Subject: Spraying robot for our shower-bath booths

Hello,

We build spray booths for makers of acrylic shower baths. The backs are stiffened with two-component resin and chopped glass, which people in masks now spray by hand. We want a floor-standing six-axis spraying robot arm, with spray head and protective cover, complete from the booth's roof to the nozzle. We expect to buy 60 a year.

The baths lie upside down, with surfaces up to 1.0 m above the floor, and the nozzle is held about 350 mm off. There the wrist must still get 1.7 m out from the base axis. We change heads, so the tool face must be ISO 9409-1-50-4-M6 and carry 20 kg. Fully loaded, the base must turn at 120°/s or more, and at least 160° each way, to reach a rinsing place behind it.

Our pumps give 40 bar for resin and hardener, and 7 bar for air and solvent. We need 2.5 litres of resin a minute, at 0.4 Pa s. All hoses start at a bulkhead 3.5 m up and 0.65 m from the base axis. Mixed resin sets in minutes, so the gun must be rinsed where it is. We supply the control cabinet, with 400 V drives.

The foot must fit in a 1 m circle and take M16 bonded anchors. Our lift truck limits the whole to 550 kg.

Resin mist, glass dust and solvent vapour get everywhere. One fitter should change the cover in 20 minutes without taking the arm apart.

We aim at 35,000 euros for parts and assembly, without the cabinet. Our builder is a general machinery firm that mills, turns, grinds, moulds, prints, welds and works sheet and tube; foundries, forges, gear cutters, platers, sewing rooms and electronics houses supply it.

Regards,
Booth projects

# The design

**How high and how far**

1. **A pedestal lifts the shoulder.** With the gun upright, its tip hangs 279 mm below the wrist centre. A 1.0 m surface and 350 mm of spray distance put the wrist at 1.63 m. I choose links of 900 and 950 mm, with the forearm offset 120 mm at the elbow. They span 1,858 mm from a shoulder 150 mm ahead of the base axis. With that shoulder 450 mm above the floor, the wrist would reach only 1.59 m. A 615 mm pedestal raises this to 1.92 m.

2. **The pedestal is a hollow weldment.** It has a Ø550 × 6 column, sixteen ribs and a Ø870 foot. Filling the column with concrete would add about 315 kg and break the mass limit. Sixteen anchors stand between the ribs, where a spanner reaches them.

**What 20 kg costs at each joint**

3. **Load case.** I take the load's centre 100 mm ahead of the tool face and 100 mm off its axis. Stretched out, and with estimated masses, axis 2 holds 9.81 × (40×0.45 + 40×0.9 + 15×1.08 + 15×1.4 + 10×1.85 + 20×2.05) = 1,480 N m. These are lower arm, elbow, valve box, forearm, wrist and load.

4. **Aluminium beyond the shoulder, iron below it.** An iron lower arm would add about 65 kg at 0.45 m, or 290 N m, which overloads reducer 2. So the links from there on are A356 castings. Base and turret are ductile iron, because their weight loads no lifting joint. A 140 × 86 mm section with rounded corners and 10 mm walls, as in the lower arm, sees 3,000 N m / 105 cm³ = 29 MPa at peak drive torque. A hard stop's 50 kN × 0.165 m gives 79 MPa.

5. **Bought reducers carry the joints.** Separate slewing bearings would need more seats and more setting. Cycloidal reducers with built-in angular-contact bearings serve axes 1 to 3. Strain wave units with crossed rollers serve the wrist.

| Axis | Needed, N m | Rated, N m | Motor × ratio, N m |
|---|---|---|---|
| 1 | 910 (260 kg m² to 120°/s in 0.6 s) | 980 | 9.5 × 139.7 = 1,327 |
| 2 | 1,480 | 1,570 | 12.7 × 160 = 2,032 |
| 3 | 420; I allow 500 | 530 | 4.8 × 130 = 624 |
| 4 | 44 | 58 | 1.27 × 75 = 95 |
| 5 | 44 | 63 | 1.27 × 80 = 102 |
| 6 | 20 | 21 | 0.64 × 50 = 32 |

Every motor has a brake. On axis 2 it holds 16 × 160 = 2,560 N m.

**Turning past half a circle**

6. **A loose stop ring.** A fixed dog that turns 160° each way leaves 40° for its stops. At 184 mm radius that is 128 mm, and two 80 mm buffers alone need 160. So the turret's dog pushes a block on a loose ring until the block meets a buffer. This frees 180° each way. At 150°/s the stretched, loaded arm carries ½ × (242 to 260 kg m²) × 2.62² = 830 to 890 J, by estimate. A buffer should take about 880 J, still to be tested, and the brake helps. If the weighed arm brings more, the drive's cap must come down from 150°/s; at 120°/s it brings about 570 J.

**A forearm that rolls round its own cables**

7. **Roll drive beside the axis.** A motor on the axis would block the cables. Hardened 44 and 66 tooth gears drive a hollow tube, and the wrist's cables pass through a fixed acetal liner inside it.

8. **Wrist motors in the forearm.** Nested shafts from the elbow would fill that bore. Two motors therefore share a bevel gearbox 262 mm behind the wrist, and belts lead to the joints. The motors weigh 3 kg together and cost axis 3 about 20 N m. Tube and fork are separate castings, since one piece would be about 1.2 m long.

**Keeping resin off**

9. **A cloth suit.** Rigid shells need a moving seal at every joint, and bare paint would collect set resin. Skirt, jacket and sleeve each open along a press-stud seam. The jacket rides on the elbow and the sleeve on the forearm. Between them a bare Ø120 neck turns, so roll does not wring the cloth.

**From roof to nozzle**

10. **Valves above the elbow.** Valves at the roof would leave 4.2 m of DN 8 hose, or 211 ml, beyond them. From the elbow about 1.5 m of DN 6 holds 42 ml. On the head, the nine valves would take 2.4 kg of the payload. The box sits 115 mm toward the motor side, so the lower arm folds past it. The valves are Ex-rated.

11. **DN 8 supply hoses.** Resin loses 2.8 bar per litre a minute in 4.2 m of DN 8, and about 7.8 through the whole line. At 2.5 L/min that is 20 bar, plus about 6 for jet and valve. DN 6 from the roof would need 41 bar. A spring retractor takes up the slack, and relief valves open at 50 bar.

12. **Head.** Stainless plates hold gun, gauges and glass chopper. The chopper's chute leans 13°, so glass meets the resin about 340 mm below the tip. A solvent valve rinses mixing chamber and tip.

13. **Harness.** Power and signal sockets sit at the back of the base. Twelve cables pass through the hollow first reducer, and a slack turn of about 1.1 m takes the twist. A battery keeps the turn count, and guarded buttons release single brakes.

**Making 60 a year**

- Sand castings: patterns suit this volume, and die-casting tools do not. They need 1.5° draft, 3 mm of stock on machined faces and cored rooms that can be emptied.
- Pedestal, head frame and valve box: laser-cut plate, folded or welded. The pedestal top is faced after welding.
- Seal tracks: turned and ground; those of the roll axis are hardened first. Gears are hobbed and hardened.
- Adapters, manifold and blocks: bar stock, turned or sawn and drilled.
- Suit: flat gores of coated cloth from a sewing room.
- Bought: motors, reducers, bearings, seals, belts, valves, gun, chopper, gauges and hoses.

**Assembly and service**

1. Anchor the pedestal. Join turret, reducer 1, base and cable tube, and bolt the base down.
2. Fit motors 1 and 2, reducer 2 and the lower arm.
3. Build the elbow. Its neck seal goes in before the forearm tube passes through; then bolt it to the arm.
4. Build the wrist on a bench and clamp its cables into it. Lead them back through the tube, then bolt the wrist on.
5. Fit the valve box's stand, which carries the harness's elbow clamp. Draw in the rest of the harness, fill the gear rooms and set the zeros with pins and gauges.
6. Add valve box, head and hoses, then wrap the suit.

For service, the hood opens by two latches and two screws. Under the front hatch a plug in the gearbox lets the fitter see and grease its bevel gears, and the connector plate draws 250 mm out with its plugs in.

**Check against the brief**

- Reach of 1.7 m over a 1.0 m surface: met, 1.92 m.
- Tool face to ISO 9409-1-50-4-M6: met as drawn, with four M6 on a 50 mm circle, a 63 mm rim, a 31.5 mm recess and a 6 mm dowel hole.
- 20 kg on the ISO face: to be tested. On estimated masses it holds for the load centre in decision 3, but axes 2, 3 and 6 have only about 6% in hand, and suit, hoses and explosion protection are not in the sum. It must be redone with weighed parts before release, and an axis that falls short needs a stronger reducer or motor.
- Base speed of 120°/s: met, 150°/s at 3,490 motor rpm of 4,500.
- Turn of 160° each way: met by the arm, 180°; to be tested with the hoses on.
- Resin at 2.5 L/min from 40 bar: to be tested; about 26 bar expected.
- Hoses from the given bulkhead: to be tested; they are 4.2 m long and about 3.8 m is needed.
- Rinsing in place: to be tested.
- 400 V drives: met; all six motors are made for 400 V.
- Foot within 1 m, with M16 anchors: met, Ø870.
- 550 kg: met on an estimate of 456 kg without explosion protection; to be weighed.
- Cover changed in 20 minutes, and keeping mist and dust out: to be tested.
- Solvent vapour: missed by the arm itself; see the change below.
- 35,000 euros: not costed; parts, assembly and explosion protection must be priced before release. Bought reducers, sand castings and a suit over an ordinary arm serve it.

To change before release. The model still lacks the changes below:

- The arm is neither purged nor Ex-rated, and with vapour getting everywhere, ventilation can't be relied on to keep it outside any hazardous zone. All its electrical parts must be purged or Ex-rated for the booth's zone, at a cost and weight still to be worked out. The suit, so far specified only as fabric, needs earthed cloth that sheds static.
- Axis 2's buffer, squeezed to half, puts about 2,800 N m / 0.22 m = 12.7 kN on the rear roll bearing, and 3.4 kN more, or 16 kN, on the front one. Such thin ball bearings, 6812 and 6816, are rated for only about 11 and 15 kN at rest. Stronger ones must go in, with seats to suit, and both must be checked after such a stop.

Trade-offs I accept. Their caps and fences go with the arm, as a list of settings for the buyer's cabinet:

- The buffers of axes 2 and 3 take about 450 and 170 J, but an overrun at 150 and 170°/s, stretched and loaded, may bring about 720 and 190 J. The arm's weight adds 1,480 and 420 N m × 0.14 rad, or about 200 and 60 J, as they give. Buffers for all of that would overload the arm or cut its travel, so the drives cap these axes at 70 and 100°/s. That leaves about 360 and 125 J without the brakes, still to be tested.
- With hoses and suit on, axes 4 and 6 are held to half a turn each way.
- Pointed straight up, the forearm enters the hoses' space. The controller fences that off, with borders set on the first arm with its hoses on.
- From about 110° of axis 5 the glass feed pipes can meet the forearm, and near full bend a corner of the head's mounting plate can too. With this head on, axis 5 is held to 100° each way. The corner then stays 126 × 0.985 − 98 × 0.174 = 107 mm from the forearm's centre line and the pipes 114 mm, while the hatch covers reach 70 mm. The sleeve's cloth stands about 125 to 150 mm out, so they press it in; it must be cut slimmer there, or shown not to chafe.

design.py (build123d, millimetres) builds the pieces and their assembly, and ends with product, the parts list, where each made piece names the folder of its shop programs. Its other words: bodies: what moves as one, the first standing still; joins: how the copies of a body hold; joints: a tree, each at 0 in the pose drawn; stops: copies that meet at the end of a range; couples: gears, screws, belts and cables; followers: pushed along until they touch; cables: drawn only; order: each copy with the way it comes from, and how far; show: about six seconds of the product at work; stands: false if it is held, hung or bolted down; mounted: what a wall, door or bench holds; slings: cloth or cord fast to two bodies; part_of: the larger machine; yearly: how many are made in a year; spec: the ratings, loads, sizes and flows of such a product; drives: what moves each axis; tools: tool points with their payload. Part 1 of 6:

FILE: design.py
"""Six-axis spraying robot on a pedestal, with valve box, two-component spray head and protective suit."""
import functools
import math
import random
from bisect import bisect
from itertools import accumulate
from typing import NamedTuple

from build123d import *


# ---------------------------------------------------------------- skeleton
PEDESTAL_H = 615
SHOULDER_OUT, SHOULDER_UP = 150, 450  # axis 2 from axis 1 and from the mounting face
ARM_L = 900  # axis 2 to axis 3
ELBOW_OFFSET = 120  # axis 3 to the forearm's centre line
FOREARM_L = 950  # axis 3 to the wrist centre
FLANGE_L = 100  # wrist centre to the tool flange
POSE = {"axis 1": 10, "axis 2": 12, "axis 3": 18.5, "axis 4": -90, "axis 5": 24, "axis 6": 88}
LIMITS = {"axis 1": (-180, 180), "axis 2": (-90, 150), "axis 3": (-170, 75), "axis 4": (-200, 200), "axis 5": (-120, 120), "axis 6": (-360, 360)}
BASE_H = 140  # mounting face to reducer 1
TURRET_Z = 207  # mounting face to the turret's seat
SHOULDER_Z = SHOULDER_UP - TURRET_Z
ADAPTER_T, MOUNT_T, HEAD_TILT = 26, 8, 30

BASE = Pos(0, 0, PEDESTAL_H) * Rot(0, 0, -POSE["axis 1"])
TURRET = Pos(0, 0, PEDESTAL_H + TURRET_Z)
ARM = TURRET * Pos(SHOULDER_OUT, 0, SHOULDER_Z) * Rot(0, POSE["axis 2"] - 90, 0)  # x along the lower arm
ELBOW = ARM * Pos(ARM_L, 0, 0) * Rot(0, POSE["axis 3"] + 90, 0) * Pos(0, 0, ELBOW_OFFSET)  # x along axis 4
TUBE = ELBOW * Rot(POSE["axis 4"], 0, 0)
FORK = TUBE * Pos(FOREARM_L, 0, 0)  # at the wrist centre, y along axis 5
WRIST = FORK * Rot(0, POSE["axis 5"], 0)
FLANGE = WRIST * Pos(FLANGE_L, 0, 0) * Rot(POSE["axis 6"], 0, 0)
HEAD = FLANGE * Pos(ADAPTER_T + MOUNT_T, 0, 0) * Rot(0, -HEAD_TILT, 0)  # the gun points along -z


# ---------------------------------------------------------------- sculpted bodies
def arch(a, b, high, n, count, lean=0.0):
    """Points at even steps on half a superellipse from b over to a. n: 2 is an ellipse, 6 nearly square; lean is the draft."""
    fine = []
    for k in range(401):
        rise = abs(math.sin(k * math.pi / 400)) ** (2 / n) * (0 < k < 400)
        side = math.copysign(abs(math.cos(k * math.pi / 400)) ** (2 / n), 200 - k)
        fine.append(((a + b) / 2 + ((b - a) / 2 - lean * rise) * side, high * rise))
    run = [0, *accumulate(map(math.dist, fine, fine[1:]))]
    spots = [(bisect(run, run[-1] * k / count) - 1, run[-1] * k / count) for k in range(1, count)]
    return [fine[0], *(tuple(p + (q - p) * (s - run[i]) / (run[i + 1] - run[i]) for p, q in zip(fine[i], fine[i + 1])) for i, s in spots), fine[-1]]


def through(rows, step):
    """Rows at even steps on curves that pass through the given ones without overshooting."""
    gaps = [math.hypot(b[0] - a[0], max(abs(v - u) for u, v in zip(a[1:5], b[1:5]))) for a, b in zip(rows, rows[1:])]
    rates = [[(v - u) / h for u, v in zip(a, b)] for a, b, h in zip(rows, rows[1:], gaps)]
    slopes = [rates[0], *([2 * p * q / (p + q) if p * q > 0 else 0 for p, q in zip(a, b)] for a, b in zip(rates, rates[1:])), rates[-1]]
    out, count = [], max(round(sum(gaps) / step), 12)
    for i in range(count):
        s, k = i * sum(gaps) / (count - 1), 0
        while k < len(gaps) - 1 and s > gaps[k]:
            s, k = s - gaps[k], k + 1
        t, h = s / gaps[k], gaps[k]
        out.append([(1 + 2 * t) * (1 - t) ** 2 * a + t * (1 - t) ** 2 * h * p + t * t * (3 - 2 * t) * b + t * t * (t - 1) * h * q
                    for a, b, p, q in zip(rows[k], rows[k + 1], slopes[k], slopes[k + 1])])
    return out


def sculpted(rows, at=Plane.XY):
    """A smooth solid along x through rows (x, y0, y1, z0, z1, n), drafted both ways from z = 0."""
    wires = []
    for x, y0, y1, z0, z1, n in through(rows, max((rows[-1][0] - rows[0][0]) / 36, 14)):
        halves = []
        for high in (z1, z0):
            lean = 2 * SLOPE * abs(high)
            points = [Vector(x, *p) for p in arch(y0, y1, high, n, 16, lean)]
            ways = [Vector(0, -lean, k * high).normalized() * (points[1] - points[0]).length for k in (1, -1)]
            halves.append(Edge.make_spline(points, ways, parameters=list(range(17)), scale=False))
        wires.append(at * Wire(halves))
    return Solid.make_loft(wires)


def barrel(row, way):
    """Rows that close a link round the axis at this row."""
    x, y0, y1, z0, z1, n = row
    return [(x + way * z1 * math.cos(a), y0, y1, z0 * math.sin(a), z1 * math.sin(a), n) for a in map(math.radians, range(10, 91, 10))][::-way]


def hull(circles):
    """The face that a band round these circles (x, y, r), taken anticlockwise, encloses."""
    turns = [math.atan2(b[1] - a[1], b[0] - a[0]) - math.acos((a[2] - b[2]) / math.dist(a[:2], b[:2])) for a, b in zip(circles, [*circles[1:], circles[0]])]
    edges = []
    for k, c in enumerate(circles):
        start, end, after = turns[k - 1], turns[k], circles[(k + 1) % len(circles)]
        rim = [(q[0] + q[2] * math.cos(a), q[1] + q[2] * math.sin(a)) for q, a in ((c, start), (c, start + (end - start) % math.tau / 2), (c, end), (after, end))]
        edges += [Edge.make_three_point_arc(*rim[:3]), Edge.make_line(*rim[2:])]
    return Face(Wire(edges))


def drafted(plane, circles, up, down=0, edge=0):
    """A hull drawn up and down from a parting plane with draft, its outer edges rounded."""
    with BuildPart() as body:
        for high in filter(None, (up, -down)):
            loft([plane * hull(circles), plane.offset(high) * hull([(x, y, r - SLOPE * abs(high)) for x, y, r in circles])], ruled=True)
        if edge:
            ends = body.faces().filter_by(plane).sort_by(Axis(plane.origin, plane.z_dir))
            fillet(ends[-1].edges() + (ends[0].edges() if down else []), edge)
    return body.part


def oblong(x0, x1, y0, y1, r):
    return [(x0 + r, y0 + r, r), (x1 - r, y0 + r, r), (x1 - r, y1 - r, r), (x0 + r, y1 - r, r)]


# ---------------------------------------------------------------- features
SLOPE = math.tan(math.radians(1.5))  # foundry draft
STOCK = 3  # left on cast faces that are machined
LEAD_IN = 0.6
PLAY, PILOT_PLAY = 0.04, 0.15  # off the diameter of a spigot, and of a pilot in a milled seat
GRIP = 0.02  # of a press fit; a bearing that is pressed in has an N7 seat, and one that slides in H7
BLEND = 6  # cast fillet
CORD, GLAND_DEPTH, GLAND_W = 2, 1.5, 2.7  # O-rings are squeezed by a quarter
GASKET_T, GASKET_GAP = 1, 0.8
DOWEL_D, DOWEL_L = 8, 16  # clock each cycloidal reducer to its two links
GAUGE_D, GAUGE_DEPTH = 5, 7  # holes for the gauges that set the zero of axes 4 to 6
PX, NX, PY, NY, PZ, NZ = (1, 0, 0), (-1, 0, 0), (0, 1, 0), (0, -1, 0), (0, 0, 1), (0, 0, -1)
UP = (Align.CENTER, Align.CENTER, Align.MIN)
G18 = 9.728  # ISO 228 G1/8
PITCH = {3: 0.5, 4: 0.7, 5: 0.8, 6: 1, 8: 1.25, G18: 0.907, 10: 1.5, 12: 1.75, 16: 2}
CLEAR = {3: 3.4, 4: 4.5, 5: 5.5, 6: 6.6, 8: 9, 10: 11, 12: 13.5, 16: 18}
CAP_HEAD = {3: (5.5, 2.5), 4: (7, 3), 5: (8.5, 4), 6: (10, 5), 8: (13, 6), 10: (16, 8), 12: (18, 10), 16: (24, 14)}  # ISO 4762: head, key


class Holes(NamedTuple):
    """Round cuts from one side. kind: drill, tap, ream, sink (flat bottom), bore (milled) or seat (bored to H7, with a lead-in)."""
    way: tuple  # out of the metal
    spots: list
    d: float
    depth: float
    kind: str = "drill"
    cored: float = 0  # the opening that is there before
    lead: float = LEAD_IN


class Flat(NamedTuple):
    """A milled face."""
    way: tuple
    at: tuple
    long: float
    wide: float
    stock: float = STOCK + 1


class Spigot(NamedTuple):
    """A round pilot, left standing by cutting away a ring out to the given diameter."""
    way: tuple
    at: tuple
    d: float
    out: float
    depth: float


class Gland(NamedTuple):
    """The groove of an O-ring in a face."""
    way: tuple
    at: tuple
    bore: float


def on(way, at=(0, 0, 0), turn=0):
    """The place whose z is way."""
    x = Vector(PY if abs(way[0]) == 1 else PX)
    return Plane(at, x_dir=x - Vector(way) * x.dot(Vector(way)), z_dir=way).location * Rot(0, 0, turn)


def polar(r, angle, z=0):
    return r * math.cos(math.radians(angle)), r * math.sin(math.radians(angle)), z


def ring(way, at, pcd, count, start=None):
    return [tuple((on(way, at) * Pos(polar(pcd / 2, (180 / count if start is None else start) + 360 * k / count))).position) for k in range(count)]


def faced(way, spots, d, stock=STOCK + 1, cored=0):
    """Spot faces that end at these spots."""
    return Holes(way, [tuple(Vector(s) + Vector(way) * stock) for s in spots], d, stock, "sink" if d <= 32 else "bore", cored)


def tap_drill(d):
    return round(d - PITCH[d] + 0.01, 1)


def spun(profile):
    """A solid of revolution about z from corners (r, z)."""
    with BuildPart() as body:
        with BuildSketch(Plane.XZ):
            Polygon(*profile, align=None)
        revolve(axis=Axis.Z)
    return body.part


def stepped(z, *steps, bore=0, edge=0):
    """The profile of a shaft that starts at z, with steps (diameter, where it ends)."""
    points = []
    for d, end in steps:
        points, z = points + [(d / 2, z), (d / 2, end)], end
    (r0, z0), (r1, z1) = points[0], points[-1]
    if edge:
        points = [(r0 - edge, z0), (r0, z0 + edge), *points[1:-1], (r1, z1 - edge), (r1 - edge, z1)]
    lead = edge * (bore > 0)
    return points + list(dict.fromkeys([(bore / 2 + lead, z1), (bore / 2, z1 - lead), (bore / 2, z0 + lead), (bore / 2 + lead, z0)]))


def rod(way, at, d, length, bore=0):
    return on(way, at) * spun(stepped(0, (d, length), bore=bore))


def block(x0, x1, y0, y1, z0, z1):
    return Solid.make_box(x1 - x0, y1 - y0, z1 - z0, Plane((x0, y0, z0)))


def hexagon(way, at, flats, length):
    with BuildPart() as bar:
        with BuildSketch():
            RegularPolygon(flats / 2, 6, major_radius=False)
        extrude(amount=length)
    return on(way, at) * bar.part


def machine(*cuts):
    """Takes holes, seats and flats out of the part that is being built."""
    for cut in cuts:
        if isinstance(cut, Flat):
            add(on(cut.way, cut.at) * block(-cut.long / 2, cut.long / 2, -cut.wide / 2, cut.wide / 2, 0, cut.stock), mode=Mode.SUBTRACT)
            continue
        if isinstance(cut, Spigot):
            add(rod(cut.way, cut.at, cut.out, cut.depth + 1, cut.d), mode=Mode.SUBTRACT)
            continue
        if isinstance(cut, Gland):
            add(on(cut.way, cut.at) * face_gland(0, cut.bore), mode=Mode.SUBTRACT)
            continue
        r, floor = cut.d / 2, -cut.depth
        side = [(r + cut.lead, 0), (r, -cut.lead), (r, floor)] if cut.kind == "seat" else [(r, 0), (r, floor)]
        if cut.kind == "tap":
            side += [(tap_drill(cut.d) / 2, floor), (tap_drill(cut.d) / 2, floor - 2 * PITCH[cut.d])]
        tool = spun([(0, 0), *side, (0, side[-1][1])])
        add([on(cut.way, spot) * tool for spot in cut.spots], mode=Mode.SUBTRACT)


def plate(outline, t, holes=(), cuts=()):
    """Flat stock cut to an outline, with holes (x, y, d)."""
    with BuildPart() as flat:
        with BuildSketch():
            add(outline)
            for x, y, d in holes:
                with Locations((x, y)):
                    Circle(d / 2, mode=Mode.SUBTRACT)
        extrude(amount=t)
        machine(*cuts)
    return flat.part


def turned(profile, *cuts):
    with BuildPart() as body:
        add(spun(profile))
        machine(*cuts)
    return body.part


def inside_corners(part):
    sides = {}
    for face in part.faces():
        for edge in face.edges():
            sides.setdefault(edge, []).append(face.normal_at(edge @ 0.5))
    return [edge for edge, ways in sides.items() if ways[0].get_angle(ways[-1]) > 20 and part.is_inside(edge @ 0.5 + (ways[0] - ways[-1]).normalized() * 0.3)]


def casting(outside, cores, cuts):
    with BuildPart() as body:
        add(outside)
        for core in cores:
            add(core, mode=Mode.SUBTRACT)
        machine(*cuts)
    return body.part


class Panel(NamedTuple):
    """A flat of a bent piece. Each flange (a, b, angle, Panel) starts left of the line from a to b, which is its x."""
    outline: list
    holes: list = ()
    flanges: list = ()


def edge_of(a, b):
    return Pos(*a) * Rot(0, 0, math.degrees(math.atan2(b[1] - a[1], b[0] - a[0])))


def bent(panel, t, r, cuts=()):
    with BuildPart() as sheet:
        add(plate(Face(Wire.make_polygon(panel.outline)), t, panel.holes))
        for a, b, angle, flange in panel.flanges:
            z, long = t + r if angle > 0 else -r, math.dist(a, b)
            end = Face(Wire.make_polygon([(0, 0, 0), (long, 0, 0), (long, 0, t), (0, 0, t)]))
            add(edge_of(a, b) * Solid.revolve(end, abs(angle), Axis((0, 0, z), (angle, 0, 0))))
            add(edge_of(a, b) * Pos(0, 0, z) * Rot(angle, 0, 0) * Pos(0, 0, -z) * bent(flange, t, r))
        machine(*cuts)
    return sheet.part


BACKLASH, KEY_ROOM = 0.12, 0.3
KEYS = {12: (4, 1.5), 14: (5, 2), 24: (8, 3), 60: (8, 3)}  # DIN 6885: shaft, then the key's width and height over it


def keyway(d, z0, z1):
    return block(0, d / 2 + KEYS[d][1] + KEY_ROOM, -KEYS[d][0] / 2, KEYS[d][0] / 2, z0, z1)


def fixed_key(d, z0, z1):
    return block(0, d / 2 + KEYS[d][1], -KEYS[d][0] / 2, KEYS[d][0] / 2, z0, z1)


def spur_teeth(module, teeth, backlash=BACKLASH):
    """The outline of a 20 degree involute gear, with a tooth on x."""
    pitch, angle = module * teeth / 2, math.radians(20)
    base, root, tip = pitch * math.cos(angle), pitch - 1.25 * module, pitch + module

    def half(r):
        a = math.acos(min(base / r, 1))
        return math.degrees((math.pi * module / 2 - backlash) / (2 * pitch) + math.tan(angle) - angle - math.tan(a) + a)

    edges = []
    for a in (360 * k / teeth for k in range(teeth)):
        rise, fall = ([polar(r, a + way * half(r)) for r in (root, pitch, tip)] for way in (-1, 1))
        edges += [Edge.make_three_point_arc(*rise), Edge.make_line(rise[2], fall[2]), Edge.make_three_point_arc(*fall[::-1]),
                  Edge.make_line(fall[0], polar(root, a + 360 / teeth - half(root)))]
    return Face(Wire(edges))


# ---------------------------------------------------------------- standard parts
@functools.cache
def make_cap_screw(d, length):
    head, key = CAP_HEAD[d]
    with BuildPart() as screw:
        add(spun(stepped(-length, (d, 0), (head, d), edge=min(0.1 * d, 0.6))))
        add(hexagon(PZ, (0, 0, 0.45 * d), key, d), mode=Mode.SUBTRACT)
    return screw.part


@functools.cache
def make_anchor():
    return spun(stepped(-ANCHOR_L, (ANCHOR_D, 0)))  # what stands above the floor of a bonded stud


@functools.cache
def make_set_screw():
    with BuildPart() as screw:
        add(rod(NZ, (0, 0, 0), 4, 6))
        add(hexagon(NZ, (0, 0, 0), 2, 2.3), mode=Mode.SUBTRACT)
    return screw.part


@functools.cache
def make_nut(d, flats, high):
    with BuildPart() as nut:
        add(hexagon(PZ, (0, 0, 0), flats, high))
        Hole(d / 2)
    return nut.part


@functools.cache
def make_sleeve(bore, d, length):
    """Dowels and other plain rounds."""
    return spun(stepped(0, (d, length), bore=bore, edge=0.4))


@functools.cache
def make_rivet(grip):
    return spun(stepped(-grip - 1.5, (5, -grip), (3, 0), (5, 1.5), edge=0.6))


@functools.cache
def make_key(wide, high, long):
    with BuildPart() as key:
        with BuildSketch():
            SlotOverall(long, wide, rotation=90)
        extrude(amount=high)
    return key.part


@functools.cache
def make_bearing(bore, d, wide, outer):
    """One ring of a sealed ball bearing; the balls are drawn as a bead on the inner ring."""
    gap, ball = (d + bore) / 4 + (0.02 if outer else -0.02), min(wide, (d - bore) / 2) / 5
    seat = (d if outer else bore) / 2
    return spun([(seat, 0), (gap, 0), (gap, wide / 2 - ball), (gap + ball, wide / 2), (gap, wide / 2 + ball), (gap, wide), (seat, wide)])


@functools.cache
def make_o_ring(bore):
    with BuildPart() as seal:
        Torus((bore + CORD) / 2, CORD / 2)
    return seal.part


def face_gland(z, bore):
    return rod(NZ, (0, 0, z), bore + CORD + GLAND_W, GLAND_DEPTH, bore + CORD - GLAND_W)


@functools.cache
def make_washer(bore, d, t):
    return spun(stepped(0, (d, t), bore=bore))


LUG_T, LUG_MOUTH = 1, (15, 0, 3)


@functools.cache
def make_earth_lug():
    with BuildPart() as lug:
        add(plate(hull([(0, 0, 5), (8, 0, 2.5)]), LUG_T, [(0, 0, 5.3)]))
        add(rod(NX, LUG_MOUTH, 5.6, 8))
    return lug.part


class Clamp(NamedTuple):
    """A two-part cable clamp. Its rubber insert is drawn unsqueezed, a little under the bundle that it grips."""
    bore: float
    z: float
    high: float
    screws: tuple


# Packed tight, the twelve cables in the base are 26.9 across, the eight up the arm 20.4, and the wrist's four 15.
BASE_CLAMP, ARM_CLAMP, WRIST_CLAMP, CLAMP_W = Clamp(26, 28, 53, (-29, 29)), Clamp(19.5, 25, 45, (-21, 21)), Clamp(14, 14, 26, (-13, 13)), 24
LOW_CLAMP, LOW_CLAMP_EARS = ARM_CLAMP._replace(z=12, high=26), 15  # on the turret, where the lower arm swings over it into its rear buffer


@functools.cache
def make_harness_clamp(c):
    with BuildPart() as clamp:  # its two halves and their rubber insert are drawn as one
        add(plate(hull(oblong(c.screws[0] - 7, c.screws[1] + 7, -CLAMP_W / 2, CLAMP_W / 2, 4)), c.high, [(x, 0, CLEAR[5]) for x in c.screws]))
        add(rod(PY, (0, -CLAMP_W / 2, c.z), c.bore, CLAMP_W), mode=Mode.SUBTRACT)
    return clamp.part


def make_saddle_clamp(c):
    with BuildPart() as clamp:  # its two halves and their rubber insert are drawn as one
        add(plate(hull(oblong(c.screws[0] - 7, c.screws[1] + 7, -CLAMP_W / 2, CLAMP_W / 2, 4)), LOW_CLAMP_EARS, [(x, 0, CLEAR[5]) for x in c.screws]))
        with BuildSketch(Plane.XZ):
            with Locations((0, c.z)):
                Circle(c.high - c.z)
                Rectangle(2 * c.high, c.high, align=(Align.CENTER, Align.MIN), mode=Mode.INTERSECT)
        extrude(amount=CLAMP_W / 2, both=True)
        add(rod(PY, (0, -CLAMP_W / 2, c.z), c.bore, CLAMP_W), mode=Mode.SUBTRACT)
    return clamp.part


@functools.cache
def make_cable_tie(first, second):
    """Drawn tight round two lines of these diameters; the first lies on the origin and the second toward x."""
    with BuildPart() as tie:
        with BuildSketch():
            with Locations((0, first / 2 + 2.5)):
                Rectangle(7, 5)
            for grow, mode in ((1, Mode.ADD), (-0.3, Mode.SUBTRACT)):
                add(hull([(0, 0, first / 2 + grow), ((first + second) / 2, 0, second / 2 + grow)]), mode=mode)
        extrude(amount=2.4, both=True)
    return tie.part


def make_lip_seal(bore, d, wide):
    r, out, wall = bore / 2, d / 2 + 0.1, min((d - bore) / 7, 2)
    return spun([(r + wall / 2, wide), (r, 2.5), (r, 1.5), (r + wall, 1), (r + 1.25 * wall, wide - 2), (out - wall, wide - 2), (out - wall, 0), (out, 0), (out, wide)])


@functools.cache
def make_grommet(bore, hole, wall):
    return spun(stepped(-3, (hole + 8, 0), (hole, wall), (hole + 8, wall + 3), bore=bore, edge=1))


@functools.cache
def make_blanking_plug():
    return spun(stepped(-7, (GAUGE_D + 0.2, 0), (7, 2), edge=0.5))  # shuts a hole that a setting pin or a key passes


@functools.cache
def make_screw_plug():
    with BuildPart() as plug:  # DIN 908 G1/8
        add(spun(stepped(-8, (G18, 0), (14, 3))))
        add(hexagon(NZ, (0, 0, 3), 5, 5), mode=Mode.SUBTRACT)
    return plug.part


BUFFER_PLATE, BUFFER_SCREWS = 3, [(x, -5) for x in (-10, 10)]


@functools.cache
def make_buffer(size):
    with BuildPart() as pad:  # bonded to a steel plate, which is drawn in one with it
        Box(*size, align=UP)
        fillet(pad.edges().filter_by(Axis.Z), 3)
        with Locations([(x, y, size[2]) for x, y in BUFFER_SCREWS]):
            CounterBoreHole(CLEAR[6] / 2, 5.5, size[2] - BUFFER_PLATE)
    return pad.part


def buffer_threads(places):
    return [Holes(tuple(Plane(at).z_dir), [tuple((at * Pos(*spot)).position) for spot in BUFFER_SCREWS], 6, 13, "tap") for at in places]


# ---------------------------------------------------------------- servo motors
class Motor(NamedTuple):
    """The mounting face is z = 0 and the shaft points up; stator, brake and resolver end so far below it."""
    square: float
    flange: float
    spigot: float
    pcd: float
    screw: int
    shaft: int
    out: float
    stator: float
    brake: float
    resolver: float
    plug_way: tuple = PY


MOTOR_3KW = Motor(130, 12, 110, 145, 8, 24, 50, 155, 200, 240)
MOTOR_4KW = MOTOR_3KW._replace(stator=200, brake=250, resolver=290)
MOTOR_1500W = MOTOR_3KW._replace(stator=112, brake=150, resolver=188)
MOTOR_400W = Motor(60, 7, 50, 70, 5, 14, 30, 90, 124, 150)
MOTOR_200W = MOTOR_400W._replace(shaft=12, stator=65, brake=99, resolver=125)
MOTOR_SPIGOT_H, MOTOR_O_RING = 3, 116
SHAFT_CENTRE = Holes(PZ, [(0, 0, MOTOR_3KW.out)], 8, 19)  # DIN 332 DR M8, on the 130 frame


def motor_shell(m, z0, z1):
    with BuildPart() as shell:
        with BuildSketch(Plane.XY.offset(z0)):
            Rectangle(m.square - 1, m.square - 1)
            Rectangle(0.95 * m.square, 0.95 * m.square, rotation=45, mode=Mode.INTERSECT)
        extrude(amount=z1 - z0)
    return shell.part


def motor_plug(m, signal):
    """The mouth of a keyed plug on the resolver cap: power and brake, or signal. It faces along y, or is angled to the rear."""
    x = (0.19 if signal else -0.19) * m.square
    return (x, 0.33 * m.square, -m.resolver) if m.plug_way == NZ else (x, (0.52 if m.square > 60 else 0.38) * m.square, -(m.brake + m.resolver) / 2)


@functools.cache
def make_motor_stator(m):
    with BuildPart() as stator:
        with BuildSketch():
            RectangleRounded(m.square, m.square, 0.1 * m.square)
            with PolarLocations(m.pcd / 2, 4, 45):
                Circle(CLEAR[m.screw] / 2, mode=Mode.SUBTRACT)
        extrude(amount=-m.flange)
        add(motor_shell(m, -m.stator, -m.flange))
        add(spun(stepped(-1, (m.spigot - PLAY, MOTOR_SPIGOT_H), edge=0.5)))
        add(spun(stepped(-m.stator, (m.shaft + 2 + PLAY, 8 - m.stator), (0.5 * m.square + 1, -m.flange - 4), (m.shaft + 2 + PLAY, MOTOR_SPIGOT_H))), mode=Mode.SUBTRACT)
        if m.square > MOTOR_O_RING:
            add(face_gland(0, MOTOR_O_RING), mode=Mode.SUBTRACT)
        add(rod(NZ, (0, 0, MOTOR_SPIGOT_H), 2 * m.shaft, 1), mode=Mode.SUBTRACT)  # the shaft seal lies under the shaft's shoulder
    return stator.part


@functools.cache
def make_motor_rotor(m):
    with BuildPart() as rotor:  # resolver rotor, brake disc, magnets and keyed shaft
        add(spun(stepped(6 - m.resolver, (0.3 * m.square, -m.brake - 6), (m.shaft + 2, -m.stator - 8), (0.7 * m.square, -m.stator - 3), (m.shaft + 2, 8.1 - m.stator),
                         (0.5 * m.square, -m.flange - 4.1), (m.shaft + 2, MOTOR_SPIGOT_H), (m.shaft, m.out), edge=0.5)))
        add(fixed_key(m.shaft, 0.4 * m.out, m.out - 2))
        if m.shaft == MOTOR_3KW.shaft:
            machine(SHAFT_CENTRE)
    return rotor.part


@functools.cache
def make_motor_brake(m):
    with BuildPart() as brake:
        add(motor_shell(m, -m.brake, -m.stator))
        add(spun(stepped(-m.brake, (m.shaft + 4, -m.stator - 8.2), (0.7 * m.square + 2, -m.stator - 2.8), (m.shaft + 4, -m.stator))), mode=Mode.SUBTRACT)
    return brake.part


@functools.cache
def make_motor_resolver(m):
    with BuildPart() as cap:
        add(spun(stepped(-m.resolver, (0.74 * m.square, -m.brake), edge=1.5)))
        for signal in (False, True):
            add(rod(tuple(-Vector(m.plug_way)), motor_plug(m, signal), 0.2 * m.square, 0.3 * m.square))
        add(rod(NZ, (0, 0, -m.brake), 0.3 * m.square + 1, m.resolver - m.brake - 4), mode=Mode.SUBTRACT)
    return cap.part


# ---------------------------------------------------------------- cycloidal reducers
class Cycloidal(NamedTuple):
    """The case's flange seats on z = 0 with its spigot below; the carrier's face is at out."""
    d: float
    flange: float
    pcd: float
    screws: int
    screw: int
    body: float
    spigot: float
    behind: float
    carrier: float
    out: float
    out_pcd: float
    out_screws: int
    out_screw: int
    bore: float


REDUCER_1 = Cycloidal(262, 16, 242, 12, 10, 224, 212, 14, 186, 71, 132, 9, 12, 66)
REDUCER_2 = Cycloidal(280, 22, 259, 12, 12, 236, 236, 25, 200, 60, 146, 10, 12, 25)
REDUCER_3 = Cycloidal(190, 16, 174, 12, 8, 156, 158, 20, 126, 44, 92, 8, 10, 25)
RATIO = {1: 36.75, 2: 160, 3: 130, 4: 50, 5: 80, 6: 50}
CARRIER_THREAD = 22


def main_bearings(c):
    """Where the two angular-contact bearings start, and their width."""
    wide = round(c.carrier / 16)
    return (4 - c.behind, c.out - 17 - wide), wide


def make_cycloidal_case(c):
    (low, high), wide = main_bearings(c)
    with BuildPart() as case:
        add(spun(stepped(-c.behind, (c.spigot - PILOT_PLAY, 0), (c.d, c.flange), (c.body, c.out - 8), edge=1)))
        add(spun(stepped(-c.behind, (c.carrier + 8, low), (c.carrier + 18, low + wide), (c.carrier + 5, high), (c.carrier + 18, c.out))), mode=Mode.SUBTRACT)
        machine(Holes(PZ, ring(PZ, (0, 0, c.flange), c.pcd, c.screws), CLEAR[c.screw], c.flange))
        machine(Holes(PZ, ring(PZ, (0, 0, c.flange), c.pcd, 2), DOWEL_D + PLAY, c.flange))  # for a dowel and for the setting pin
        add(rod(PZ, (0, 0, -(c.behind + GLAND_W) / 2), c.d, GLAND_W, c.spigot - 2 * GLAND_DEPTH), mode=Mode.SUBTRACT)
        if c is REDUCER_1:
            machine(DRAIN_PORT)
            add(Pos(DRAIN_PORT.spots[0]) * Pos(-6, 0, 0) * Rot(0, 220, 0) * rod(PZ, (0, 0, 0), 4, 20), mode=Mode.SUBTRACT)
    return case.part


def dowel_hole(way, at):
    return Holes(way, [at], DOWEL_D, DOWEL_L / 2 + 3, "ream")


def carrier_o_ring(c):
    return round(c.bore + 24, -1)


def carrier_threads(c):
    return Holes(PZ, ring(PZ, (0, 0, c.out), c.out_pcd, c.out_screws), c.out_screw, CARRIER_THREAD)


def make_cycloidal_carrier(c):
    (low, high), wide = main_bearings(c)
    mid, waist = (low + wide + high) / 2, c.carrier - 16
    discs = [(c.carrier - 4, low + wide + 1), (c.carrier + 4, mid - 0.5), (waist, mid + 0.5), (c.carrier + 4, high - 1), (c.carrier - 4, high)]
    with BuildPart() as carrier:
        add(spun(stepped(low, (waist, low + wide), *discs, (waist, high + wide), (c.carrier - PLAY, c.out - 6), (c.carrier - PILOT_PLAY, c.out), bore=c.bore, edge=0.8)))
        add(face_gland(c.out, carrier_o_ring(c)), mode=Mode.SUBTRACT)
        machine(carrier_threads(c), Holes(PZ, [(c.out_pcd / 2, 0, c.out)], DOWEL_D + PLAY, DOWEL_L / 2 + 1))
    return carrier.part


def make_main_bearing(c, outer):
    return make_bearing(c.carrier - 16, c.carrier + 18, main_bearings(c)[1], outer)


def input_gear_end(c, reach):
    return reach + c.out - 12


def make_input_gear(c, m, reach):
    """In the motor's coordinates; the reducer's seat lies reach above the motor's face. A key drives it and a long screw holds it."""
    with BuildPart() as gear:
        add(spun(stepped(MOTOR_SPIGOT_H, (42, min(m.out + 6, reach - c.behind + 3)), (c.bore - 0.1, input_gear_end(c, reach)), bore=CLEAR[8], edge=0.5)))
        add(rod(PZ, (0, 0, 0), m.shaft + 0.02, m.out + 0.5), mode=Mode.SUBTRACT)
        add(keyway(m.shaft, 0, m.out - 1), mode=Mode.SUBTRACT)
    return gear.part


# ---------------------------------------------------------------- strain wave units
class StrainWave(NamedTuple):
    """The flange's front face is z = 0; the output face is at out."""
    d: float
    flange: float
    pcd: float
    screw: int
    body: float
    spigot: float
    output: float
    out: float
    out_pcd: float
    out_screw: int
    cup: float


WAVE_25 = StrainWave(107, 10, 96, 5, 86, 67, 68, 28, 42, 6, 61)
WAVE_20 = StrainWave(93, 8, 82, 4, 72, 56, 56, 22, 46, 4, 50)
WAVE_SCREWS, WAVE_BEHIND, WAVE_THREAD = 8, 8, 10


def make_wave_housing(w, bore):
    back = -w.flange - WAVE_BEHIND
    with BuildPart() as case:  # input bearing, circular spline and the crossed roller bearing's outer race
        add(spun(stepped(back, (w.spigot - PLAY, -w.flange), (w.d, 0), (w.body - PLAY, w.out - 3), edge=0.5)))
        add(spun(stepped(back, (bore + PLAY, -w.flange), (w.cup + 0.1, 0), (w.cup + 2, w.out - 14.1), (w.output + 0.02, w.out))), mode=Mode.SUBTRACT)
        add(spun([(0, w.out - 13), (w.output / 2, w.out - 13), (w.output / 2 + 4, w.out - 9), (w.output / 2, w.out - 5), (0, w.out - 5)]), mode=Mode.SUBTRACT)
        machine(Holes(PZ, ring(PZ, (0, 0, 0), w.pcd, WAVE_SCREWS), CLEAR[w.screw], w.flange))
    return case.part


def wave_threads(w):
    return Holes(PZ, ring(PZ, (0, 0, w.out), w.out_pcd, WAVE_SCREWS), w.out_screw, WAVE_THREAD)


@functools.cache
def make_wave_output(w):
    r, cup = (w.output - PLAY) / 2, w.cup / 2  # crossed roller race and flexspline
    return turned([(0, w.out), (r - 0.5, w.out), (r, w.out - 0.5), (r, w.out - 5), (r + 4, w.out - 9), (r, w.out - 13), (r, w.out - 14), (cup, w.out - 14),
                   (cup, 1 - w.flange), (cup - 1, 1 - w.flange), (cup - 1, w.out - 14), (0, w.out - 14)], wave_threads(w))


def make_wave_generator(w, shaft=0, collar=0):
    """With a keyed shaft of that length behind the flange and its shoulder so far behind it, or else a hub for a motor's shaft."""
    with BuildPart() as cam:
        end = -w.flange - (shaft or ROLL_ADAPTER_L - MOTOR_SPIGOT_H)
        add(spun(stepped(end, (SHAFT_D if shaft else WAVE_HUB, 0.1 - w.flange), (w.cup - 2.1, -1), edge=0.4)))
        if collar:
            add(rod(NZ, (0, 0, 0.1 - w.flange), WAVE_COLLAR, collar + 0.1))
        if shaft:
            add(fixed_key(SHAFT_D, end + 1, end + 15))
        else:
            add(rod(PZ, (0, 0, end), MOTOR_400W.shaft + 0.02, -end), mode=Mode.SUBTRACT)
            machine(WAVE_HUB_THREAD)
            add(keyway(MOTOR_400W.shaft, end, 0), mode=Mode.SUBTRACT)
    return cam.part


# ---------------------------------------------------------------- wrist gears and belts
WAVE_HUB, WAVE_COLLAR, SHAFT_D = 26, 17, 12
WAVE_HUB_THREAD = Holes(NY, [(0, -WAVE_HUB / 2, -24)], 4, 7)
MITRE_MODULE, MITRE_FACE, MITRE_BACK, MITRE_SCREW = 1.5, 7, 31, 27  # back face and set screw from the cone's apex
MITRE_LARGE, MITRE_SMALL = 28, 20  # two sizes, so that the pairs in the shared gearbox pass each other
PULLEY_TEETH, PULLEY_D, PULLEY_L, PULLEY_SCREW, BELT_W = 25, 38.95, 21, 18, 10
BELT_SPAN = 262.5  # T5, 650 long
ROLLER, ROLLER_Y, ROLLER_Z, ECCENTRIC, TENSIONER_H = (20, 32, 12), 10.5, 20.5, 5, 35  # the roller lifts a span by 2 to 12, which takes up 1.1 of belt


@functools.cache
def make_mitre_gear(teeth, bore):
    """The apex is the origin and the hub points up; a tooth and the keyway lie on x."""
    m, cone = MITRE_MODULE, MITRE_MODULE * teeth / math.sqrt(2)

    def spot(along, high):  # radius and height of a point so far along the pitch cone and above it
        return (along + high * along / cone) / math.sqrt(2), (along - high * along / cone) / math.sqrt(2)

    flank = []
    for high, half in ((-1.25 * m, 1.05 * m), (-0.5 * m, 0.92 * m), (0, 0.785 * m), (0.5 * m, 0.59 * m), (m, 0.36 * m)):
        r, z = spot(cone, high)
        flank.append((r / z, math.degrees((half - BACKLASH / 2) / r)))
    outline = [(slope, 360 * k / teeth + way * half) for k in range(teeth) for way in (-1, 1) for slope, half in flank[::-way]]
    toe, heel, hub = spot(cone - MITRE_FACE, -1.6 * m), spot(cone, -1.6 * m), 0.4 * m * teeth
    with BuildPart() as gear:
        loft([Face(Wire.make_polygon([polar(slope * z, a, z) for slope, a in outline])) for z in (6, MITRE_BACK + 1)], ruled=True)
        add(spun([(bore / 2, toe[1]), toe, spot(cone - MITRE_FACE, 2 * m), spot(cone, 2 * m), heel, (hub, heel[1]), (hub, MITRE_BACK), (bore / 2, MITRE_BACK)]), mode=Mode.INTERSECT)
        add(keyway(bore, 0, MITRE_BACK), mode=Mode.SUBTRACT)
        add(rod(PY, (0, 0, MITRE_SCREW), 4, 20), mode=Mode.SUBTRACT)
    return gear.part


@functools.cache
def make_pulley():
    with BuildPart() as pulley:
        add(spun(stepped(0, (44, 1.5), (PULLEY_D, 13.5), (44, 15), (28, PULLEY_L), bore=SHAFT_D)))
        with BuildSketch(Plane.XY.offset(1.5)):
            with PolarLocations(PULLEY_D / 2, PULLEY_TEETH):
                Polygon((-1.95, -0.9), (0.1, -1.7), (0.1, 1.7), (-1.95, 0.9), align=None)
        extrude(amount=12, mode=Mode.SUBTRACT)
        add(keyway(SHAFT_D, 0, PULLEY_L), mode=Mode.SUBTRACT)
        add(rod(PY, (0, 0, PULLEY_SCREW), 4, 20), mode=Mode.SUBTRACT)
    return pulley.part


@functools.cache
def make_belt():
    with BuildPart() as belt:
        with BuildSketch():
            for grow, mode in ((1.025, Mode.ADD), (0.025, Mode.SUBTRACT)):  # its teeth are left off
                add(hull([*((side * BELT_SPAN / 2, 0, PULLEY_D / 2 + grow) for side in (-1, 1)), (0, ROLLER_Y, ROLLER[1] / 2 + grow)]), mode=mode)
        extrude(amount=BELT_W)
    return belt.part


@functools.cache
def make_tensioner_stud():
    profile = stepped(0, (22, ROLLER_Z - 0.1), (ROLLER[0] - PLAY, ROLLER_Z + ROLLER[2] + 0.1), (22, TENSIONER_H), edge=0.4)
    flats = [Flat((0, side, 0), (0, side * 9.5, 10), 24, 12) for side in (1, -1)]  # for a 19 spanner
    return turned(profile, Holes(PZ, [(ECCENTRIC, 0, TENSIONER_H)], CLEAR[6], TENSIONER_H), *flats)


# ---------------------------------------------------------------- pedestal
FOOT_D, FOOT_T, FOOT_HOLE = 870, 15, 280
COLUMN_D, COLUMN_T = 550, 6
TOP_D, TOP_STOCK, TOP_T, TOP_HOLE = 560, 25, 23, 400
COLUMN_H = PEDESTAL_H - FOOT_T - TOP_T
RIBS, RIB_START, RIB_L, RIB_H, RIB_T = 16, 6, 138, 122, 8
ANCHOR_D, ANCHOR_L, ANCHOR_PCD, ANCHOR_WASHER = 16, 40, 820, (17, 30, 3)
ANCHORS = ring(PZ, (0, 0, FOOT_T), ANCHOR_PCD, RIBS, RIB_START + 180 / RIBS)  # one between each two ribs
FEET_PCD = 476
BASE_DOWELS = [polar(FEET_PCD / 2, a) for a in (53, 233)]
TOP_THREADS = Holes(PZ, ring(PZ, (0, 0, TOP_T), FEET_PCD, 4), 16, TOP_T + 5, "tap")
TOP_HALVES = [Flat(PZ, (0, side * 135, TOP_T), TOP_D + 2, 294, TOP_STOCK - TOP_T) for side in (-1, 1)]
TOP_DOWELS = Holes(PZ, [(x, y, TOP_T) for x, y, _ in BASE_DOWELS], 12, 15, "ream")


def make_pedestal_foot():
    return plate(Circle(FOOT_D / 2), FOOT_T, [(0, 0, FOOT_HOLE), *((x, y, CLEAR[ANCHOR_D]) for x, y, _ in ANCHORS)])


def make_pedestal_column():
    with BuildPart() as column:
        Cylinder(COLUMN_D / 2, COLUMN_H, align=UP)
        Hole(COLUMN_D / 2 - COLUMN_T)
    return column.part


def make_pedestal_top():
    return plate(Circle(TOP_D / 2), TOP_STOCK, [(0, 0, TOP_HOLE)], [*TOP_HALVES, TOP_DOWELS, TOP_THREADS])


@functools.cache
def make_pedestal_rib():
    return plate(Polygon((10, 0), (RIB_L, 0), (RIB_L, 6), (6, RIB_H), (0, RIB_H), (0, 10), align=None), RIB_T)


# ---------------------------------------------------------------- base
BASE_R, BASE_WALL, DECK_Z, CEILING_Z = 214, 12, 134, 116
LUG_R, LUG_W, LUG_H, BOLT_SEAT = 268, 112, 112, 60
CARRIER_Z = TURRET_Z - REDUCER_1.out
PANEL_X, PANEL_Z, PANEL_W, PANEL_H, PANEL_T = -218, 62, 184, 104, 5
WINDOW_W, WINDOW_H, WINDOW_R, WINDOW_DEPTH = 160, 80, 11, 46
PANEL_SCREWS = [(y, z) for y in (-84, 0, 84) for z in (-46, 46)]
PANEL = on(NX, (PANEL_X, 0, PANEL_Z))
SWITCH_AT = Rot(0, 0, -66) * Pos(182, 0, BASE_H)
BASE_FEET = Holes(PZ, ring(PZ, (0, 0, BOLT_SEAT), FEET_PCD, 4), CLEAR[16], BOLT_SEAT + STOCK + 1)
BASE_RING = Holes(NZ, ring(NZ, (0, 0, CEILING_Z), REDUCER_1.out_pcd, REDUCER_1.out_screws), CLEAR[12], BASE_H - CEILING_Z)
TUBE_THREADS = Holes(NZ, ring(NZ, (0, 0, CEILING_Z), 72, 4), 5, 12, "tap")
PANEL_THREADS = Holes(NX, [(PANEL_X, y, PANEL_Z + z) for y, z in PANEL_SCREWS], 5, 10, "tap")
SWITCH_THREADS = Holes(PZ, [tuple((SWITCH_AT * Pos(0, y, 0)).position) for y in (-30, 30)], 6, 14, "tap")
SOLE_HALVES = [Flat(NZ, (0, side * 110, 0), 456, 236, 5) for side in (-1, 1)]
FEET_SEATS = faced(PZ, BASE_FEET.spots, 32, LUG_H - BOLT_SEAT + 1)
EARTH_THREAD = Holes(NZ, [polar(130, 200, CEILING_Z + 4)], 5, 9, "tap")
LOOP_R = 145  # the strain relief grips the harness where its slack turn in the base starts
RELIEF_AT = on(NZ, (0, LOOP_R, CEILING_Z + 4), 90)
RELIEF_THREADS = Holes(NZ, [(0, LOOP_R + y, CEILING_Z + 4) for y in BASE_CLAMP.screws], 5, 9, "tap")
# Axis 1 turns more than half a turn each way, so a dog that is cast on the turret carries a block on a loose ring along until that meets a buffer
# Stretched, with 20 kg and at 150 degrees a second, the arm carries 830 J. Squeezed to half, a buffer takes 880 J and ends at 55 kN.
# That is 160 MPa in its lug, 125 MPa in the dog, and 10 kN m on reducer 1's twelve screws, which hold 13 by friction.
OVERRUN = 2  # the stops stand so many degrees beyond the axes' limits
DOG_1_WAY, DOG_1_LEAD = 30, 17  # from the turret's front; and the block's middle from the dog's, when their flanks meet
RING_SEAT, RING_R, RING_Z, RING_T, RING_NOSE = 216, 128, 135.5, 8, (146, 42, 8)
TAB_WAY, TAB_W, TAB_R, STOP_BLOCK_X, STOP_BLOCK_H = DOG_1_WAY + 180, 30, 207, 139, 40
RING_SWING = OVERRUN + DOG_1_LEAD
BUFFER_1, BUFFER_1_X, BUFFER_1_Z = (48, 44, 80), 184, 160  # high, wide and long; its middle
BUFFER_1_SEAT = (TAB_W + BUFFER_1[2]) / 2  # the block lies parallel to the lug when the buffer is squeezed to half
BUFFER_1_EDGE = (BUFFER_1[2] - BUFFER_1_SEAT + SLOPE * BUFFER_1[0] / 2, BUFFER_1_X - BUFFER_1[1] / 2)  # which the block meets first
BUFFER_1_WAY = RING_SWING + math.degrees(math.atan2(*BUFFER_1_EDGE) + math.asin(TAB_W / 2 / math.hypot(*BUFFER_1_EDGE)))
ENDS_1 = [(Rot(0, 0, TAB_WAY + side * BUFFER_1_WAY), side) for side in (-1, 1)]
BUFFERS_1 = [at * Plane((BUFFER_1_X, side * BUFFER_1_SEAT, BUFFER_1_Z), x_dir=(0, -SLOPE, -side), z_dir=(0, -side, SLOPE)).location for at, side in ENDS_1]
ZERO_1_R = 172
ZERO_1 = Holes(PZ, [polar(ZERO_1_R, DOG_1_WAY, DECK_Z)], DOWEL_D, 11, "ream")  # at zero a setting pin passes the dog's gusset into it
CARRIER_1_DOWEL = dowel_hole(PZ, (REDUCER_1.out_pcd / 2, 0, CARRIER_Z))
BASE_CUTS = [
    faced(NZ, [(0, 0, CEILING_Z)], 164, cored=44), BASE_RING, TUBE_THREADS, Holes(NZ, BASE_DOWELS, 12.05, 17, "ream"),
    faced(NZ, EARTH_THREAD.spots, 32, 3), EARTH_THREAD, faced(NZ, [tuple(RELIEF_AT.position)], 78, 3), RELIEF_THREADS,
    Holes(NZ, [(0, 0, CEILING_Z)], 56, CARRIER_Z - CEILING_Z + 1, "seat", 44, 1.5),
    faced(PZ, [(0, 0, BASE_H)], 236, cored=44), Holes(PZ, [(0, 0, BASE_H)], REDUCER_1.carrier, BASE_H - CARRIER_Z, "seat", 44),
    CARRIER_1_DOWEL, Spigot(PZ, (0, 0, RING_Z), RING_SEAT - 0.5, 244, BASE_H - RING_Z), ZERO_1, faced(PZ, [tuple(SWITCH_AT.position)], 100),
    SWITCH_THREADS, Holes(PZ, [tuple(SWITCH_AT.position)], 10, 28),
    Flat(NX, (PANEL_X, 0, PANEL_Z), PANEL_W + 16, PANEL_H + 30, 8), PANEL_THREADS,
]


@functools.cache
def base_outside():
    parting = Plane.XY.offset(-STOCK)
    with BuildPart() as base:
        add(spun([(0, -STOCK), (BASE_R, -STOCK), (BASE_R - 5, DECK_Z), (0, DECK_Z)]))
        fillet(base.edges().sort_by(Axis.Z)[-1], 8)
        lug = drafted(parting, oblong(150, LUG_R, -LUG_W / 2, LUG_W / 2, 20), LUG_H + STOCK, edge=10)
        add([Rot(0, 0, a) * lug for a in (45, 135, 225, 315)])
        add(drafted(parting, oblong(PANEL_X - 6, -150, -PANEL_W / 2 - 6, PANEL_W / 2 + 6, 8), PANEL_Z + PANEL_H / 2 + 8, edge=3))
        add(spun([(0, DECK_Z - 1), (116, DECK_Z - 1), (110, BASE_H + STOCK), (0, BASE_H + STOCK)]))
        add(SWITCH_AT * drafted(Plane.XY.offset(-10), oblong(-17, 17, -41, 41, 8), 10 + STOCK))
        fillet(inside_corners(base.part), BLEND)
        high, wide, _ = BUFFER_1
        face = BUFFER_1_SEAT - SLOPE * (BUFFER_1_Z + STOCK)
        stop_lug = [*((BUFFER_1_X + k * (wide / 2 - 2), face + 8, 8) for k in (-1, 1)), (BUFFER_1_X + 8, face + 34, 12), (BUFFER_1_X - 16, face + 34, 12)]
        add([at * drafted(parting, [(x, side * y, r) for x, y, r in stop_lug][::side], BUFFER_1_Z + high / 2 + STOCK, edge=2) for at, side in ENDS_1])
    return base.part


def base_cores():
    r = BASE_R - BASE_WALL
    return [spun([(0, -40), (r - 3, -40), (r, -STOCK), (r - 4, CEILING_Z - 10), (r - 8, CEILING_Z - 2), (r - 16, CEILING_Z + 2), (84, CEILING_Z + 2),
                  (78, CEILING_Z - STOCK), (24, CEILING_Z - STOCK), (22, BASE_H + 35), (0, BASE_H + 35)])]


def make_base():
    with BuildPart() as base:
        add(casting(base_outside(), base_cores(), [*SOLE_HALVES, FEET_SEATS, BASE_FEET, *BASE_CUTS, *buffer_threads(BUFFERS_1)]))
        with BuildSketch(Plane(PANEL)):
            RectangleRounded(WINDOW_W, WINDOW_H, WINDOW_R)
        extrude(amount=-WINDOW_DEPTH, mode=Mode.SUBTRACT)
    return base.part


def make_stop_ring():
    x, y, r = RING_NOSE
    with BuildSketch() as outline:
        add(hull([(0, 0, RING_R), (x, -y, r), (x, y, r)]))
        add(hull(oblong(0, TAB_R, -TAB_W / 2, TAB_W / 2, 1)))
        fillet([v for v in outline.vertices() if abs(v.X - x - r) < 0.1 and abs(abs(v.Y) - TAB_W / 2) < 0.1], 6)
    return plate(outline.sketch, RING_T, [(0, 0, RING_SEAT)])


def make_stop_block():
    with BuildPart() as bar:
        Box(TAB_R - STOP_BLOCK_X, TAB_W, STOP_BLOCK_H, align=(Align.MIN, Align.CENTER, Align.MIN))
    return bar.part


SWITCH_H, SENSING_HEAD = 34, (26, 10)  # the head's diameter and height


def make_zone_switch():
    with BuildPart() as switch:
        Box(30, 76, SWITCH_H, align=UP)
        chamfer(switch.edges().filter_by(Axis.Z), 3)
        add(rod(PZ, (0, 0, SWITCH_H), *SENSING_HEAD))
        machine(Holes(PZ, [(0, y, SWITCH_H) for y in (-30, 30)], CLEAR[6], SWITCH_H))
    return switch.part


VANE_T, VANE_WAY, VANE_SCREWS = 3, 120, (7, 8)  # under two of the reducer's screws; it passes 4 over the zone switch as the arm turns from the work


def make_zone_vane():
    with BuildSketch() as outline:
        add(hull(oblong(100, 198, -44, 44, 6)))
        Circle(REDUCER_1.body / 2 + 0.5, mode=Mode.SUBTRACT)
    return plate(outline.sketch, VANE_T, [(*polar(REDUCER_1.pcd / 2, side * 180 / REDUCER_1.screws)[:2], CLEAR[10]) for side in (-1, 1)])


# The connector plate and all that it carries
SOCKETS = {"power": (-52, -14, 50), "signal": (-22, 28, 22)}  # x, y, shell
BATTERY_AT, BATTERY_SCREWS, BATTERY_H = (-58, 26), (-14, 14), 55
BOARD_X, BOARD_W, BOARD_H, BOARD_T = 32, 84, 66, 1.6
BOARD_HOLES = [(x, y) for x in (-37, 37) for y in (-28, 28)]
BUTTONS = [(x, y) for y in (-12, 6) for x in (-18, 0, 18)]  # on the brake-release board; each lies 3 deep in a well of the guard, where only a fingertip reaches it
BUTTON_GUARD_T, BUTTON_WELL, BUTTON_GUARD_SCREWS = 4, 14, [(x, -3) for x in (-31, 31)]
STANDOFF_L, LAMP_AT, LIGHT_PIPE_D = 14, (22, 23), 5
SOCKET_SCREWS = [(x + a * d * 0.47, y + b * d * 0.47, PANEL_T) for x, y, d in SOCKETS.values() for a in (-1, 1) for b in (-1, 1)]
PLATE_THREADS = Holes(PZ, [*SOCKET_SCREWS, *((BOARD_X + x, y, PANEL_T) for x, y in BOARD_HOLES + BUTTON_GUARD_SCREWS), *((BATTERY_AT[0] + x, BATTERY_AT[1], PANEL_T) for x in BATTERY_SCREWS)],
                      3, PANEL_T + 2, "tap")


def make_connector_plate():
    holes = [*((x, y, CLEAR[5]) for x, y in PANEL_SCREWS), *((x, y, d - 1.5) for x, y, d in SOCKETS.values()), *((BOARD_X + x, y, 8) for x, y in BUTTONS),
             (BOARD_X + LAMP_AT[0], LAMP_AT[1], LIGHT_PIPE_D)]
    return plate(RectangleRounded(PANEL_W, PANEL_H, 5), PANEL_T, holes, [PLATE_THREADS])


def make_button_guard():
    return plate(hull(oblong(-37, 37, -24, 18, 4)), BUTTON_GUARD_T, [*((x, y, BUTTON_WELL) for x, y in BUTTONS), *((x, y, CLEAR[3]) for x, y in BUTTON_GUARD_SCREWS)])


def make_connector_gasket():
    return plate(RectangleRounded(PANEL_W, PANEL_H, 5) - RectangleRounded(WINDOW_W, WINDOW_H, WINDOW_R), GASKET_T, [(x, y, CLEAR[5]) for x, y in PANEL_SCREWS])


@functools.cache
def make_button_boot():
    return spun(stepped(-8.8, (4, -1.5), (10, 0), (8, PANEL_T), (8.8, PANEL_T + 1)))

def make_light_pipe():
    return spun(stepped(2 - STANDOFF_L, (LIGHT_PIPE_D - 1, -1), (LIGHT_PIPE_D + GRIP, PANEL_T), (7, PANEL_T + 1.5), edge=0.5))


def make_socket(d):
    with BuildPart() as socket:
        add(plate(hull(oblong(*(-0.47 * d - 3.5, 0.47 * d + 3.5) * 2, 3)), 3))
        add(spun(stepped(-16, (d - 2, 0), (d, 22))))
        add(rod(PZ, (0, 0, 8), d - 4, 14), mode=Mode.SUBTRACT)
        add(block(d / 2 - 3.5, d / 2 - 1.5, -1, 1, 8, 22))  # the key
        machine(Holes(PZ, [(a * d * 0.47, b * d * 0.47, 3) for a in (-1, 1) for b in (-1, 1)], CLEAR[3], 3))
    return socket.part


@functools.cache
def make_standoff(d, flats, length):
    with BuildPart() as post:
        add(hexagon(PZ, (0, 0, 0), flats, length))
        add(rod(NZ, (0, 0, 0), d, 2 * d))
        machine(standoff_thread(d, length))
    return post.part


def standoff_thread(d, length):
    return Holes(PZ, [(0, 0, length)], d, 2 * d + 1)


def make_board():
    return plate(RectangleRounded(BOARD_W, BOARD_H, 2), BOARD_T, [(x, y, 3.2) for x, y in BOARD_HOLES])


def make_battery():
    with BuildPart() as pack:
        Box(36, 18, 2, align=UP)
        Box(18, 18, BATTERY_H, align=UP)
        machine(Holes(PZ, [(x, 0, 2) for x in BATTERY_SCREWS], CLEAR[3], 2))
    return pack.part


# ---------------------------------------------------------------- stops of axes 2 and 3
class Stop(NamedTuple):
    """A dog in the lower arm, which meets a buffer on a cast lug at each end of its way."""
    r: float
    angle: float  # of the dog from the arm
    d: float
    depth: float  # in the arm
    out: float
    seat: float  # y of the arm's face at the dog
    buffer: tuple  # along the axis, along the radius, and thick


# Peak torque and weight give 25 and 13 kN, or 75 and 70 MPa at the edges of the dogs' seats.
# Squeezed to half, the buffers take about 450 and 170 J and end at 50 and 27 kN, which is 150 MPa in the seats and under that in the lugs.
STOP_2, STOP_3 = Stop(165, -28, 40, 60, 54, 36, (48, 40, 45)), Stop(114, -30, 30, 45, 36, 93, (32, 36, 32))
BUFFER_GAP = 7


def stop_ends(hub, stop, low, high):
    """Where the dog's way ends: a place with z toward the dog, and the side of x on which the buffer lies."""
    return [(Pos(hub) * Rot(0, angle + stop.angle + side * OVERRUN, 0), side) for angle, side in ((low, -1), (high, 1))]


def buffer_y(stop):
    return stop.seat - BUFFER_GAP - stop.buffer[0] / 2


def buffer_seats(stop, ends):
    """The lugs' faces, which lean by the draft; y points away from the axis."""
    return [at * Plane((side * (stop.d / 2 + stop.buffer[2]), buffer_y(stop), stop.r), x_dir=(-SLOPE, -side, 0), z_dir=(-side, SLOPE, 0)).location for at, side in ends]


def stop_lugs(stop, ends, root):
    high, wide, thick = stop.buffer
    face = stop.d / 2 + thick - SLOPE * (buffer_y(stop) - root)
    circles = [(stop.r - wide / 2, face + 3, 3), (stop.r + wide / 2, face + 3, 3), (math.sqrt((stop.r - wide / 2 + 18) ** 2 - (face + wide) ** 2), face + wide, 12)]
    return [at * drafted(Plane((0, root, 0), x_dir=PZ, z_dir=PY), [(x, side * y, r) for x, y, r in circles][::side], buffer_y(stop) + high / 2 - 1 - root) for at, side in ends]


def dog_profile(stop):
    return stepped(-stop.depth, (stop.d + 3 * GRIP, stop.out), edge=1)


def make_stop_dog(stop):
    return turned(dog_profile(stop))


DISC_AT, DISC_R, DISC_Z, DRUM_R, CROWN_Z = (-31, -20), 173, (28, 52), 135, 76
GEAR_1_MODULE, CENTRE_TEETH, PINION_1_TEETH, GEAR_1_Z = 1.75, 114, 30, (37, 51)
MOTOR_1_WAY, MOTOR_1_Z = 200, 88
MOTOR_1_AT = polar(GEAR_1_MODULE * (CENTRE_TEETH + PINION_1_TEETH) / 2, MOTOR_1_WAY, MOTOR_1_Z)
ROOF_Z, CENTRE_BEARING, TUBE_SEAL = 54, (65, 85, 10), (56, 72, 8)
UPRIGHT_Y, UPRIGHT_R = (-110, -30), 143
DOG_1_X, DOG_1_T, DOG_1_EDGE, DOG_1_Z = 138, 20, 3, (-58, -20)  # its finger passes between the reducer and the buffers
DOG_1_GUSSET, DOG_1_TOP = (184, 55, 18), 29  # how far out, how wide each way and up to where the finger flares
DRAIN_PORT = Holes(PX, [(REDUCER_1.body / 2, 0, 47)], G18, 8)


def make_drain_cock():
    with BuildPart() as cock:
        add(spun(stepped(-8, (G18, 0), (21, 22), edge=1)))
        add(Pos(0, 0, 14) * plate(hull([(0, 0, 5), (-42, 9, 3.5)]), 4))  # the lever
    return cock.part
